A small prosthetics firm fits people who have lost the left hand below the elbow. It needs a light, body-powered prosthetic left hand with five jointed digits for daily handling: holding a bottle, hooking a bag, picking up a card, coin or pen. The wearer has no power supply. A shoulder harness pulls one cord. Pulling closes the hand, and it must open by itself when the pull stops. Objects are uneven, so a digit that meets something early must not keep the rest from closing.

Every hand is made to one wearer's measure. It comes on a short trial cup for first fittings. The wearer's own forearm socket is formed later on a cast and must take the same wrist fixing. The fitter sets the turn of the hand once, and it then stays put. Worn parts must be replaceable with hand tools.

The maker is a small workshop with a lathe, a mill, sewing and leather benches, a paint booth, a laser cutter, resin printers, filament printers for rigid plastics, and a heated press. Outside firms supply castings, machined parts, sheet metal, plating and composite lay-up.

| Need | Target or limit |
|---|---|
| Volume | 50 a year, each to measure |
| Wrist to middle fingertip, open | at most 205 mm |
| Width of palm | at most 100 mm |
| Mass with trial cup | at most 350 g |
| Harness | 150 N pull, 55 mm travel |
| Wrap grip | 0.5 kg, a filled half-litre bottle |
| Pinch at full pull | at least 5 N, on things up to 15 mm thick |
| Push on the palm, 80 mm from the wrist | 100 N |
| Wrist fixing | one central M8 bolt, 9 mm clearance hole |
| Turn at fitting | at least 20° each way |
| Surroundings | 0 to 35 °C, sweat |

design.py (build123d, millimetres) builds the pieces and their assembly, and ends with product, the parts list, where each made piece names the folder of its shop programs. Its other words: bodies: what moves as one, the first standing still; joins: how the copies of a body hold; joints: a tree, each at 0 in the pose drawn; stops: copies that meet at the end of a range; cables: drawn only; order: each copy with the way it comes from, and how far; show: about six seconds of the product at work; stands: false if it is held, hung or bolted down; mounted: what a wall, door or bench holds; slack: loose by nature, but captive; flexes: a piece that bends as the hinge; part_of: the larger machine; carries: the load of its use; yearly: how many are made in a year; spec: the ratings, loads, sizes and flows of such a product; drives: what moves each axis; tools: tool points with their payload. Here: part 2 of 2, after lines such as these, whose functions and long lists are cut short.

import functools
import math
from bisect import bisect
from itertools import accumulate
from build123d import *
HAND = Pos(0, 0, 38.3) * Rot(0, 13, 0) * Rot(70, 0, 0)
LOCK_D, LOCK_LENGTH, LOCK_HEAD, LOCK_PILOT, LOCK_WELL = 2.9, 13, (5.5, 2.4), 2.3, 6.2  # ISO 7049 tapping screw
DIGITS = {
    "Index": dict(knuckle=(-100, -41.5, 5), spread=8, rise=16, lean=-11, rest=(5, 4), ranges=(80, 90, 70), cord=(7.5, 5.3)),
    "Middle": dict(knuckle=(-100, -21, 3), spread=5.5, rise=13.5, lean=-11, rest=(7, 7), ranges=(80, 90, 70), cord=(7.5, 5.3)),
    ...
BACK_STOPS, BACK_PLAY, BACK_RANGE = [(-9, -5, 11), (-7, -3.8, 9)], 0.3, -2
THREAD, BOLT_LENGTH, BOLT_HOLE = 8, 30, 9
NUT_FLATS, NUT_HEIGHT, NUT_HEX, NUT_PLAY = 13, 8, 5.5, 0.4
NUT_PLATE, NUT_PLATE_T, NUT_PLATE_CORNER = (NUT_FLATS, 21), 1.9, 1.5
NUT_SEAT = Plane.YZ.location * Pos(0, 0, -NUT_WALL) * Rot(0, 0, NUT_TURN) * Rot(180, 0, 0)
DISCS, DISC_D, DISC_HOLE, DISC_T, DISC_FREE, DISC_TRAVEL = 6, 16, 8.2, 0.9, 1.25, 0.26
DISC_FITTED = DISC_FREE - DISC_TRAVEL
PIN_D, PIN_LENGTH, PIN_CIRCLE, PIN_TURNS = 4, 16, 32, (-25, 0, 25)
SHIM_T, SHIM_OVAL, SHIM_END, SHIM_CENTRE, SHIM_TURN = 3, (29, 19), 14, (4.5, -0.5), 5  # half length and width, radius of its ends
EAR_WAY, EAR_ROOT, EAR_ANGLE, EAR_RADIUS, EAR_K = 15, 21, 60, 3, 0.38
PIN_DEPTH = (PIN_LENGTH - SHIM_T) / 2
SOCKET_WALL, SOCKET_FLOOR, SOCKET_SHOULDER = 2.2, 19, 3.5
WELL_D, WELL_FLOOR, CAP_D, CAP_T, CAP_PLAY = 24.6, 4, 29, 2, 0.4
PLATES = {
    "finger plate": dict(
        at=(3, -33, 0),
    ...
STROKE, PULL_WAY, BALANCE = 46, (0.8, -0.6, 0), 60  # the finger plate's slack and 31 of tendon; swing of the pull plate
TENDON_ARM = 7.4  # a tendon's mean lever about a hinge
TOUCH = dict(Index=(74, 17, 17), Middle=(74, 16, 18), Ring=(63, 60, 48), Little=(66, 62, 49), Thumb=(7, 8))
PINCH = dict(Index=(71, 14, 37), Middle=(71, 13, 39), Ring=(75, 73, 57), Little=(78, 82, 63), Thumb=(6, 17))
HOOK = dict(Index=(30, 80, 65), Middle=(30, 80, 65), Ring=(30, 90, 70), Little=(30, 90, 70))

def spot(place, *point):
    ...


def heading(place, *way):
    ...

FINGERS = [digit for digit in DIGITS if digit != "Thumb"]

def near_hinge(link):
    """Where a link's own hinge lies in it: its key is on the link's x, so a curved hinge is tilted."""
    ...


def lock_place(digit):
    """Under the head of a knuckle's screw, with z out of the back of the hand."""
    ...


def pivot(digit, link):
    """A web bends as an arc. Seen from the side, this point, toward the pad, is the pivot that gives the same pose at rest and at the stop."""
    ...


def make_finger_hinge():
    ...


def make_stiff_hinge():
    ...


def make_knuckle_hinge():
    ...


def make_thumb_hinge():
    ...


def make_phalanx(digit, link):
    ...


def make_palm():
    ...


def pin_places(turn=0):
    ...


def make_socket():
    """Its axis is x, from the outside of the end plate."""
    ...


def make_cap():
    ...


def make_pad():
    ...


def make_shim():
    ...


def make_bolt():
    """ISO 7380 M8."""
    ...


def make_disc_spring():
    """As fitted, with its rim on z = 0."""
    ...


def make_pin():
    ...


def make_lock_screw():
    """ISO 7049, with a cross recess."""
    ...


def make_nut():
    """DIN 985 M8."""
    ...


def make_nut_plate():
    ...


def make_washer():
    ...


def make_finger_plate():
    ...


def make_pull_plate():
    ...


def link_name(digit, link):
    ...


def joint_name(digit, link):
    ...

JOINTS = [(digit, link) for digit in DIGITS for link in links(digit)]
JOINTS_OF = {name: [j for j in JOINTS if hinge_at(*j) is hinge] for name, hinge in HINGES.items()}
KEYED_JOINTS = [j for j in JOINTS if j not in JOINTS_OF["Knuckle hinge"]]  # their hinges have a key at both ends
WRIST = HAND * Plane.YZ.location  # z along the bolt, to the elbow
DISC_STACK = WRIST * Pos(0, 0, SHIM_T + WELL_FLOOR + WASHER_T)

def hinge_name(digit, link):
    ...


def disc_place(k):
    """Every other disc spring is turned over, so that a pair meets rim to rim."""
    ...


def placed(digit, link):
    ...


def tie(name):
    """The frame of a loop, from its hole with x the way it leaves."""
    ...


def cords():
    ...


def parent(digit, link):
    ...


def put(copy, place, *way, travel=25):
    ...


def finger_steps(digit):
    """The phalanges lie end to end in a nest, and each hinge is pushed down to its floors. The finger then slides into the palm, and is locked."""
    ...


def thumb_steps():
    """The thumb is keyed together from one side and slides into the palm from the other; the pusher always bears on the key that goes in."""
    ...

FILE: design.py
def limits(digit, link):
    return [BACK_RANGE if digit == "Thumb" else 0, DIGITS[digit]["ranges"][link]]


def grip(bends, balance=0):
    """A pose from the digits' bends. The finger plate travels by the mean of its four tendons."""
    angles = {(digit, link): bends[digit][link] if digit in bends else 0 for digit, link in JOINTS}
    travel = TENDON_ARM * math.radians(sum(angle for (digit, _), angle in angles.items() if digit != "Thumb")) / 4
    return {**{joint_name(*j): angle for j, angle in angles.items()}, "pull": round(travel), "balance": balance}


if __name__ == "__main__":
    knuckle_hinge, finger_hinge, stiff_hinge = make_knuckle_hinge(), make_finger_hinge(), make_stiff_hinge()
    pin, disc_spring, lock_screw = make_pin(), make_disc_spring(), make_lock_screw()
    assembly = Compound(children=[
        HAND * make_palm(),  # Palm-1
        WRIST * Pos(0, 0, SHIM_T) * Rot(0, 0, EAR_WAY) * Rot(180, 0, 0) * make_shim(),  # Wrist shim-1
        HAND * Pos(SHIM_T, 0, 0) * make_socket(),  # Socket-1
        HAND * NUT_SEAT * make_nut_plate(),  # Nut plate-1
        HAND * NUT_SEAT * Pos(0, 0, NUT_PLATE_T) * make_nut(),  # Wrist nut-1
        *[WRIST * Pos(at.X, at.Y, -PIN_DEPTH) * pin for at in pin_places()],  # Wrist pin
        WRIST * Pos(0, 0, SHIM_T + WELL_FLOOR) * make_washer(),  # Wrist washer-1
        *[disc_place(k) * disc_spring for k in range(DISCS)],  # Disc spring
        DISC_STACK * Pos(0, 0, DISCS * DISC_FITTED) * make_bolt(),  # Wrist bolt-1
        WRIST * Pos(0, 0, SHIM_T + SOCKET_FLOOR - CAP_T) * make_cap(),  # Bolt cap-1
        WRIST * Pos(0, 0, SHIM_T + SOCKET_FLOOR) * make_pad(),  # End pad-1
        placed("Index", 0) * make_phalanx("Index", 0),  # Index finger base-1
        placed("Index", 1) * make_phalanx("Index", 1),  # Index finger middle-1
        placed("Index", 2) * make_phalanx("Index", 2),  # Index finger tip-1
        placed("Middle", 0) * make_phalanx("Middle", 0),  # Middle finger base-1
        placed("Middle", 1) * make_phalanx("Middle", 1),  # Middle finger middle-1
        placed("Middle", 2) * make_phalanx("Middle", 2),  # Middle finger tip-1
        placed("Ring", 0) * make_phalanx("Ring", 0),  # Ring finger base-1
        placed("Ring", 1) * make_phalanx("Ring", 1),  # Ring finger middle-1
        placed("Ring", 2) * make_phalanx("Ring", 2),  # Ring finger tip-1
        placed("Little", 0) * make_phalanx("Little", 0),  # Little finger base-1
        placed("Little", 1) * make_phalanx("Little", 1),  # Little finger middle-1
        placed("Little", 2) * make_phalanx("Little", 2),  # Little finger tip-1
        placed("Thumb", 0) * make_phalanx("Thumb", 0),  # Thumb base-1
        placed("Thumb", 1) * make_phalanx("Thumb", 1),  # Thumb tip-1
        *[placed(digit, 0) * near_hinge(0) * knuckle_hinge for digit in FINGERS],  # Knuckle hinge
        *[HAND * lock_place(digit) * lock_screw for digit in FINGERS],  # Knuckle screw
        placed("Thumb", 0) * near_hinge(0) * make_thumb_hinge(),  # Thumb hinge-1
        *[placed(*j) * finger_hinge for j in JOINTS_OF["Finger hinge"]],  # Finger hinge
        *[placed(*j) * stiff_hinge for j in JOINTS_OF["Stiff hinge"]],  # Stiff hinge
        Pos(PLATES["finger plate"]["at"]) * make_finger_plate(),  # Finger plate-1
        Pos(PLATES["pull plate"]["at"]) * make_pull_plate(),  # Pull plate-1
    ])

ELBOW = list(heading(HAND, 1, 0, 0))
WHITE = {"material": "ASA", "finish": "#e9e6de plastic"}
product = {
    "name": "3D printed tendon-driven prosthetic hand",
    "yearly": 50,
    "pieces": {
        "Palm": {"folder": "palm", "material": "ASA", "finish": "#4f1a0c paint"},
        "Socket": {"folder": "socket", "material": "ASA", "finish": "#1d1d1c plastic"},
        "Wrist shim": {"folder": "wrist_shim", "material": "leather", "finish": "#c8988e plastic"},
        **{link_name(*j): {"folder": link_name(*j).lower().replace(" ", "_"), **WHITE} for j in JOINTS},
        "Bolt cap": {"folder": "bolt_cap", "material": "ASA", "finish": "#1d1d1c plastic"},
        "End pad": {"folder": "end_pad", "material": "foam", "finish": "#3a3a38 plastic"},  # firm closed-cell EVA
        "Knuckle hinge": {"folder": "knuckle_hinge", "material": "rubber", "finish": "#858070 plastic"},
        "Thumb hinge": {"folder": "thumb_hinge", "material": "rubber", "finish": "#858070 plastic"},
        "Finger hinge": {"folder": "finger_hinge", "material": "rubber", "finish": "#b5a06a plastic"},
        "Stiff hinge": {"folder": "stiff_hinge", "material": "rubber", "finish": "#b5a06a plastic"},
        "Nut plate": {"folder": "nut_plate", "material": "aluminium 5052-H32", "finish": "black anodised"},
        "Knuckle screw": {"bought": f"TAPPING {LOCK_D}x{LOCK_LENGTH}", "finish": "zinc steel"},
        "Finger plate": {"folder": "finger_plate", **WHITE},
        "Pull plate": {"folder": "pull_plate", **WHITE},
        "Wrist bolt": {"bought": f"ISO7380 M{THREAD}x{BOLT_LENGTH}", "finish": "zinc steel"},  # plated against sweat
        "Wrist pin": {"bought": f"ISO2338 {PIN_D}x{PIN_LENGTH}", "finish": "stainless steel"},
        "Disc spring": {"bought": f"disc spring DIN 2093 A {DISC_D}, zinc-flake coated, {DISC_FREE} high when free, drawn pressed by {DISC_TRAVEL} (1010 N)",
                        "material": "spring steel 51CrV4", "finish": "zinc steel", "grams": 1.05},
        "Wrist nut": {"bought": "self-locking nut DIN985 M8, nylon insert, black zinc plated", "material": "mild steel", "finish": "blackened steel", "grams": 5,
                      "threads": [{"male": False, "d": THREAD, "pitch": 1.25, "from": [0, 0, 0], "to": [0, 0, NUT_HEIGHT]}]},
        "Wrist washer": {"bought": "large or penny washer ISO7093 M8, 24 x 2, zinc steel", "material": "mild steel", "finish": "zinc steel", "grams": 6.2},
    },
    # A hinge bends between its two neighbours; it is listed with the outer one, or with the palm if it is screwed there
    "bodies": {
        "palm": ["Palm-1", *[hinge_name(digit, 0) for digit in FINGERS]],
        **{link_name(*j).lower(): [f"{link_name(*j)}-1"] + ([hinge_name(*j)] if j in KEYED_JOINTS else []) for j in JOINTS},
        "finger plate": ["Finger plate-1"], "pull plate": ["Pull plate-1"]},
    # Solid keys are pushed in from the side, soaped, down to their floors, where their beads snap into the grooves: about 60 N a key in, and as much
    # out when dry even if the keyhole prints 0.25 wide. Along the digit a key, or a tongue on its screw, holds over 200 N. These forces are estimates.
    "joins": [
        *[[hinge_name(*j), f"{link_name(*j)}-1", "snap"] for j in JOINTS],
        *[[hinge_name(*j), f"{parent(*j)}-1", "snap"] for j in KEYED_JOINTS],
        *[[f"Wrist pin-{k}", "Palm-1", "glue"] for k in (1, 2)],
        ["End pad-1", "Socket-1", "press"]],
    # A web bends as an arc; it is taken as the pivot that gives the same poses at both ends of its range
    # At 0 a hinge is relaxed. A knock can bend a finger back until the square ends meet, which its ranges leave out
    "joints": [
        *[{"name": joint_name(*j), "type": "hinge", "on": parent(*j).lower(), "moves": link_name(*j).lower(), "at": list(spot(placed(*j), 0, 0, pivot(*j).Y)),
           "axis": list(heading(placed(*j), 0, -1, 0)), "range": limits(*j), "flexes": hinge_name(*j)} for j in JOINTS],
        {"name": "pull", "type": "slide", "on": "palm", "moves": "finger plate", "at": list(PLATES["finger plate"]["at"]), "axis": list(PULL_WAY),
         "range": [0, STROKE], "slack": True},
        {"name": "balance", "type": "hinge", "on": "finger plate", "moves": "pull plate", "at": list(tie("Input")[0].position), "axis": [0, 0, 1],
         "range": [-BALANCE, BALANCE], "slack": True}],
    # No motor, brake or encoder: the wearer's harness pulls the input cord. The tendons tie the joints to the plates,
    # but what a digit meets decides how its joints share the travel; so each joint is listed free, with no couple
    "drives": [],
    "stops": [{"joint": joint_name(*j), "at": at, "between": [f"{link_name(*j)}-1", f"{parent(*j)}-1"]} for j in JOINTS for at in limits(*j) if at],
    # There is no supply, board or wire. The input cord pulls the pull plate; this pulls the thumb's tendon and, by the link cord, the finger
    # plate, whose two bridles pull the four finger tendons. Each tendon is doubled round a bridge in its fingertip and crosses all joints of its digit on the
    # pad's side. A finger takes up to 31 mm for its full bend. The pull plate swings to give the thumb up to 10 mm more or less than the fingers.
    # With the cords' friction, 65 N at the input cord bring the pads of index and middle finger side by side onto the thumb's pulp; 120 N press them
    # on with 5 N, and the rated 150 N with 8 N. The stiff hinges keep these three digits long, so the pinch needs no stop, and holds things up to 20 thick.
    # Round a bottle 150 N put up to 60 N in a finger's tendon and press with 50 N in all. When the cord slackens, the hinges open the hand.
    "cables": cords(),
    # The bolt is turned a turn and a quarter past snug, which presses the disc springs to 1010 N. A tenth of set in the leather and 0.15 mm
    # in the ASA leave 720 N; the 500 N that keep the wrist shut under a push of 100 N last until 0.79 mm.
    # The cords are threaded and knotted last; the thumb's is set so that both fingers land on the middle of its pulp, and may then stretch by 3 mm.
    "order": [
        {"put": ["Palm-1"]},
        *[step for digit in FINGERS for step in finger_steps(digit)],
        *thumb_steps(),
        {"put": ["Wrist nut-1"], "path": [list(heading(HAND * NUT_SEAT, *move)) for move in ((0, 0, -NUT_PLATE_T), (0, -35, 0))]},
        put("Nut plate-1", HAND * NUT_SEAT, 0, -1, 0, travel=40),
        {"put": ["Wrist pin-1", "Wrist pin-2"], "from": ELBOW, "travel": 20},
        *[{"put": [copy], "from": ELBOW, "travel": 20} for copy in ("Wrist shim-1", "Socket-1")],
        *[{"put": [copy], "from": ELBOW, "travel": 95}
          for copy in ("Wrist washer-1", *[f"Disc spring-{k + 1}" for k in range(DISCS)], "Wrist bolt-1", "Bolt cap-1", "End pad-1")],
        {"put": ["Finger plate-1"], "from": [0, -1, 0], "travel": 30},
        {"put": ["Pull plate-1"], "from": [0, -1, 0], "travel": 30}],
    "show": [
        {"move": grip(TOUCH, balance=-30), "seconds": 1.3},  # 65 N at the input cord: index and middle finger meet the thumb
        {"move": grip(PINCH, balance=-40), "seconds": 0.7},  # 150 N: their pads roll on its pulp, the plates tilt, and ring and little finger close on
        {"move": grip({}), "seconds": 0.9},  # the hinges open the hand
        {"move": grip(HOOK), "seconds": 1.1},  # a bag's handle holds the base phalanges back, and the outer joints curl round it
        {"move": grip({}), "seconds": 0.8},
        {"move": grip(dict(Thumb=(35, 45))), "seconds": 0.8},  # the fitter's check: the thumb's tendon is pulled alone
        {"move": grip({}), "seconds": 0.6}],
    "tools": [{"on": "Palm-1", "at": list(spot(HAND, -80, -10, 15)), "payload_kg": 0.5}],
    "carries": [{"on": ["Palm-1"], "newtons": 5}],  # the payload; palm and digits share it
    "stands": False, "mounted": ["Socket-1"], "part_of": "body-powered arm prosthesis with a shoulder harness",
    "spec": {"grams": 255,
             "loads": [{"on": "Palm-1", "newtons": 100, "way": list(heading(HAND, 0, 0, -1)), "at": list(spot(HAND, -80, -10, 15))}]},  # the wearer pushes with the palm
}
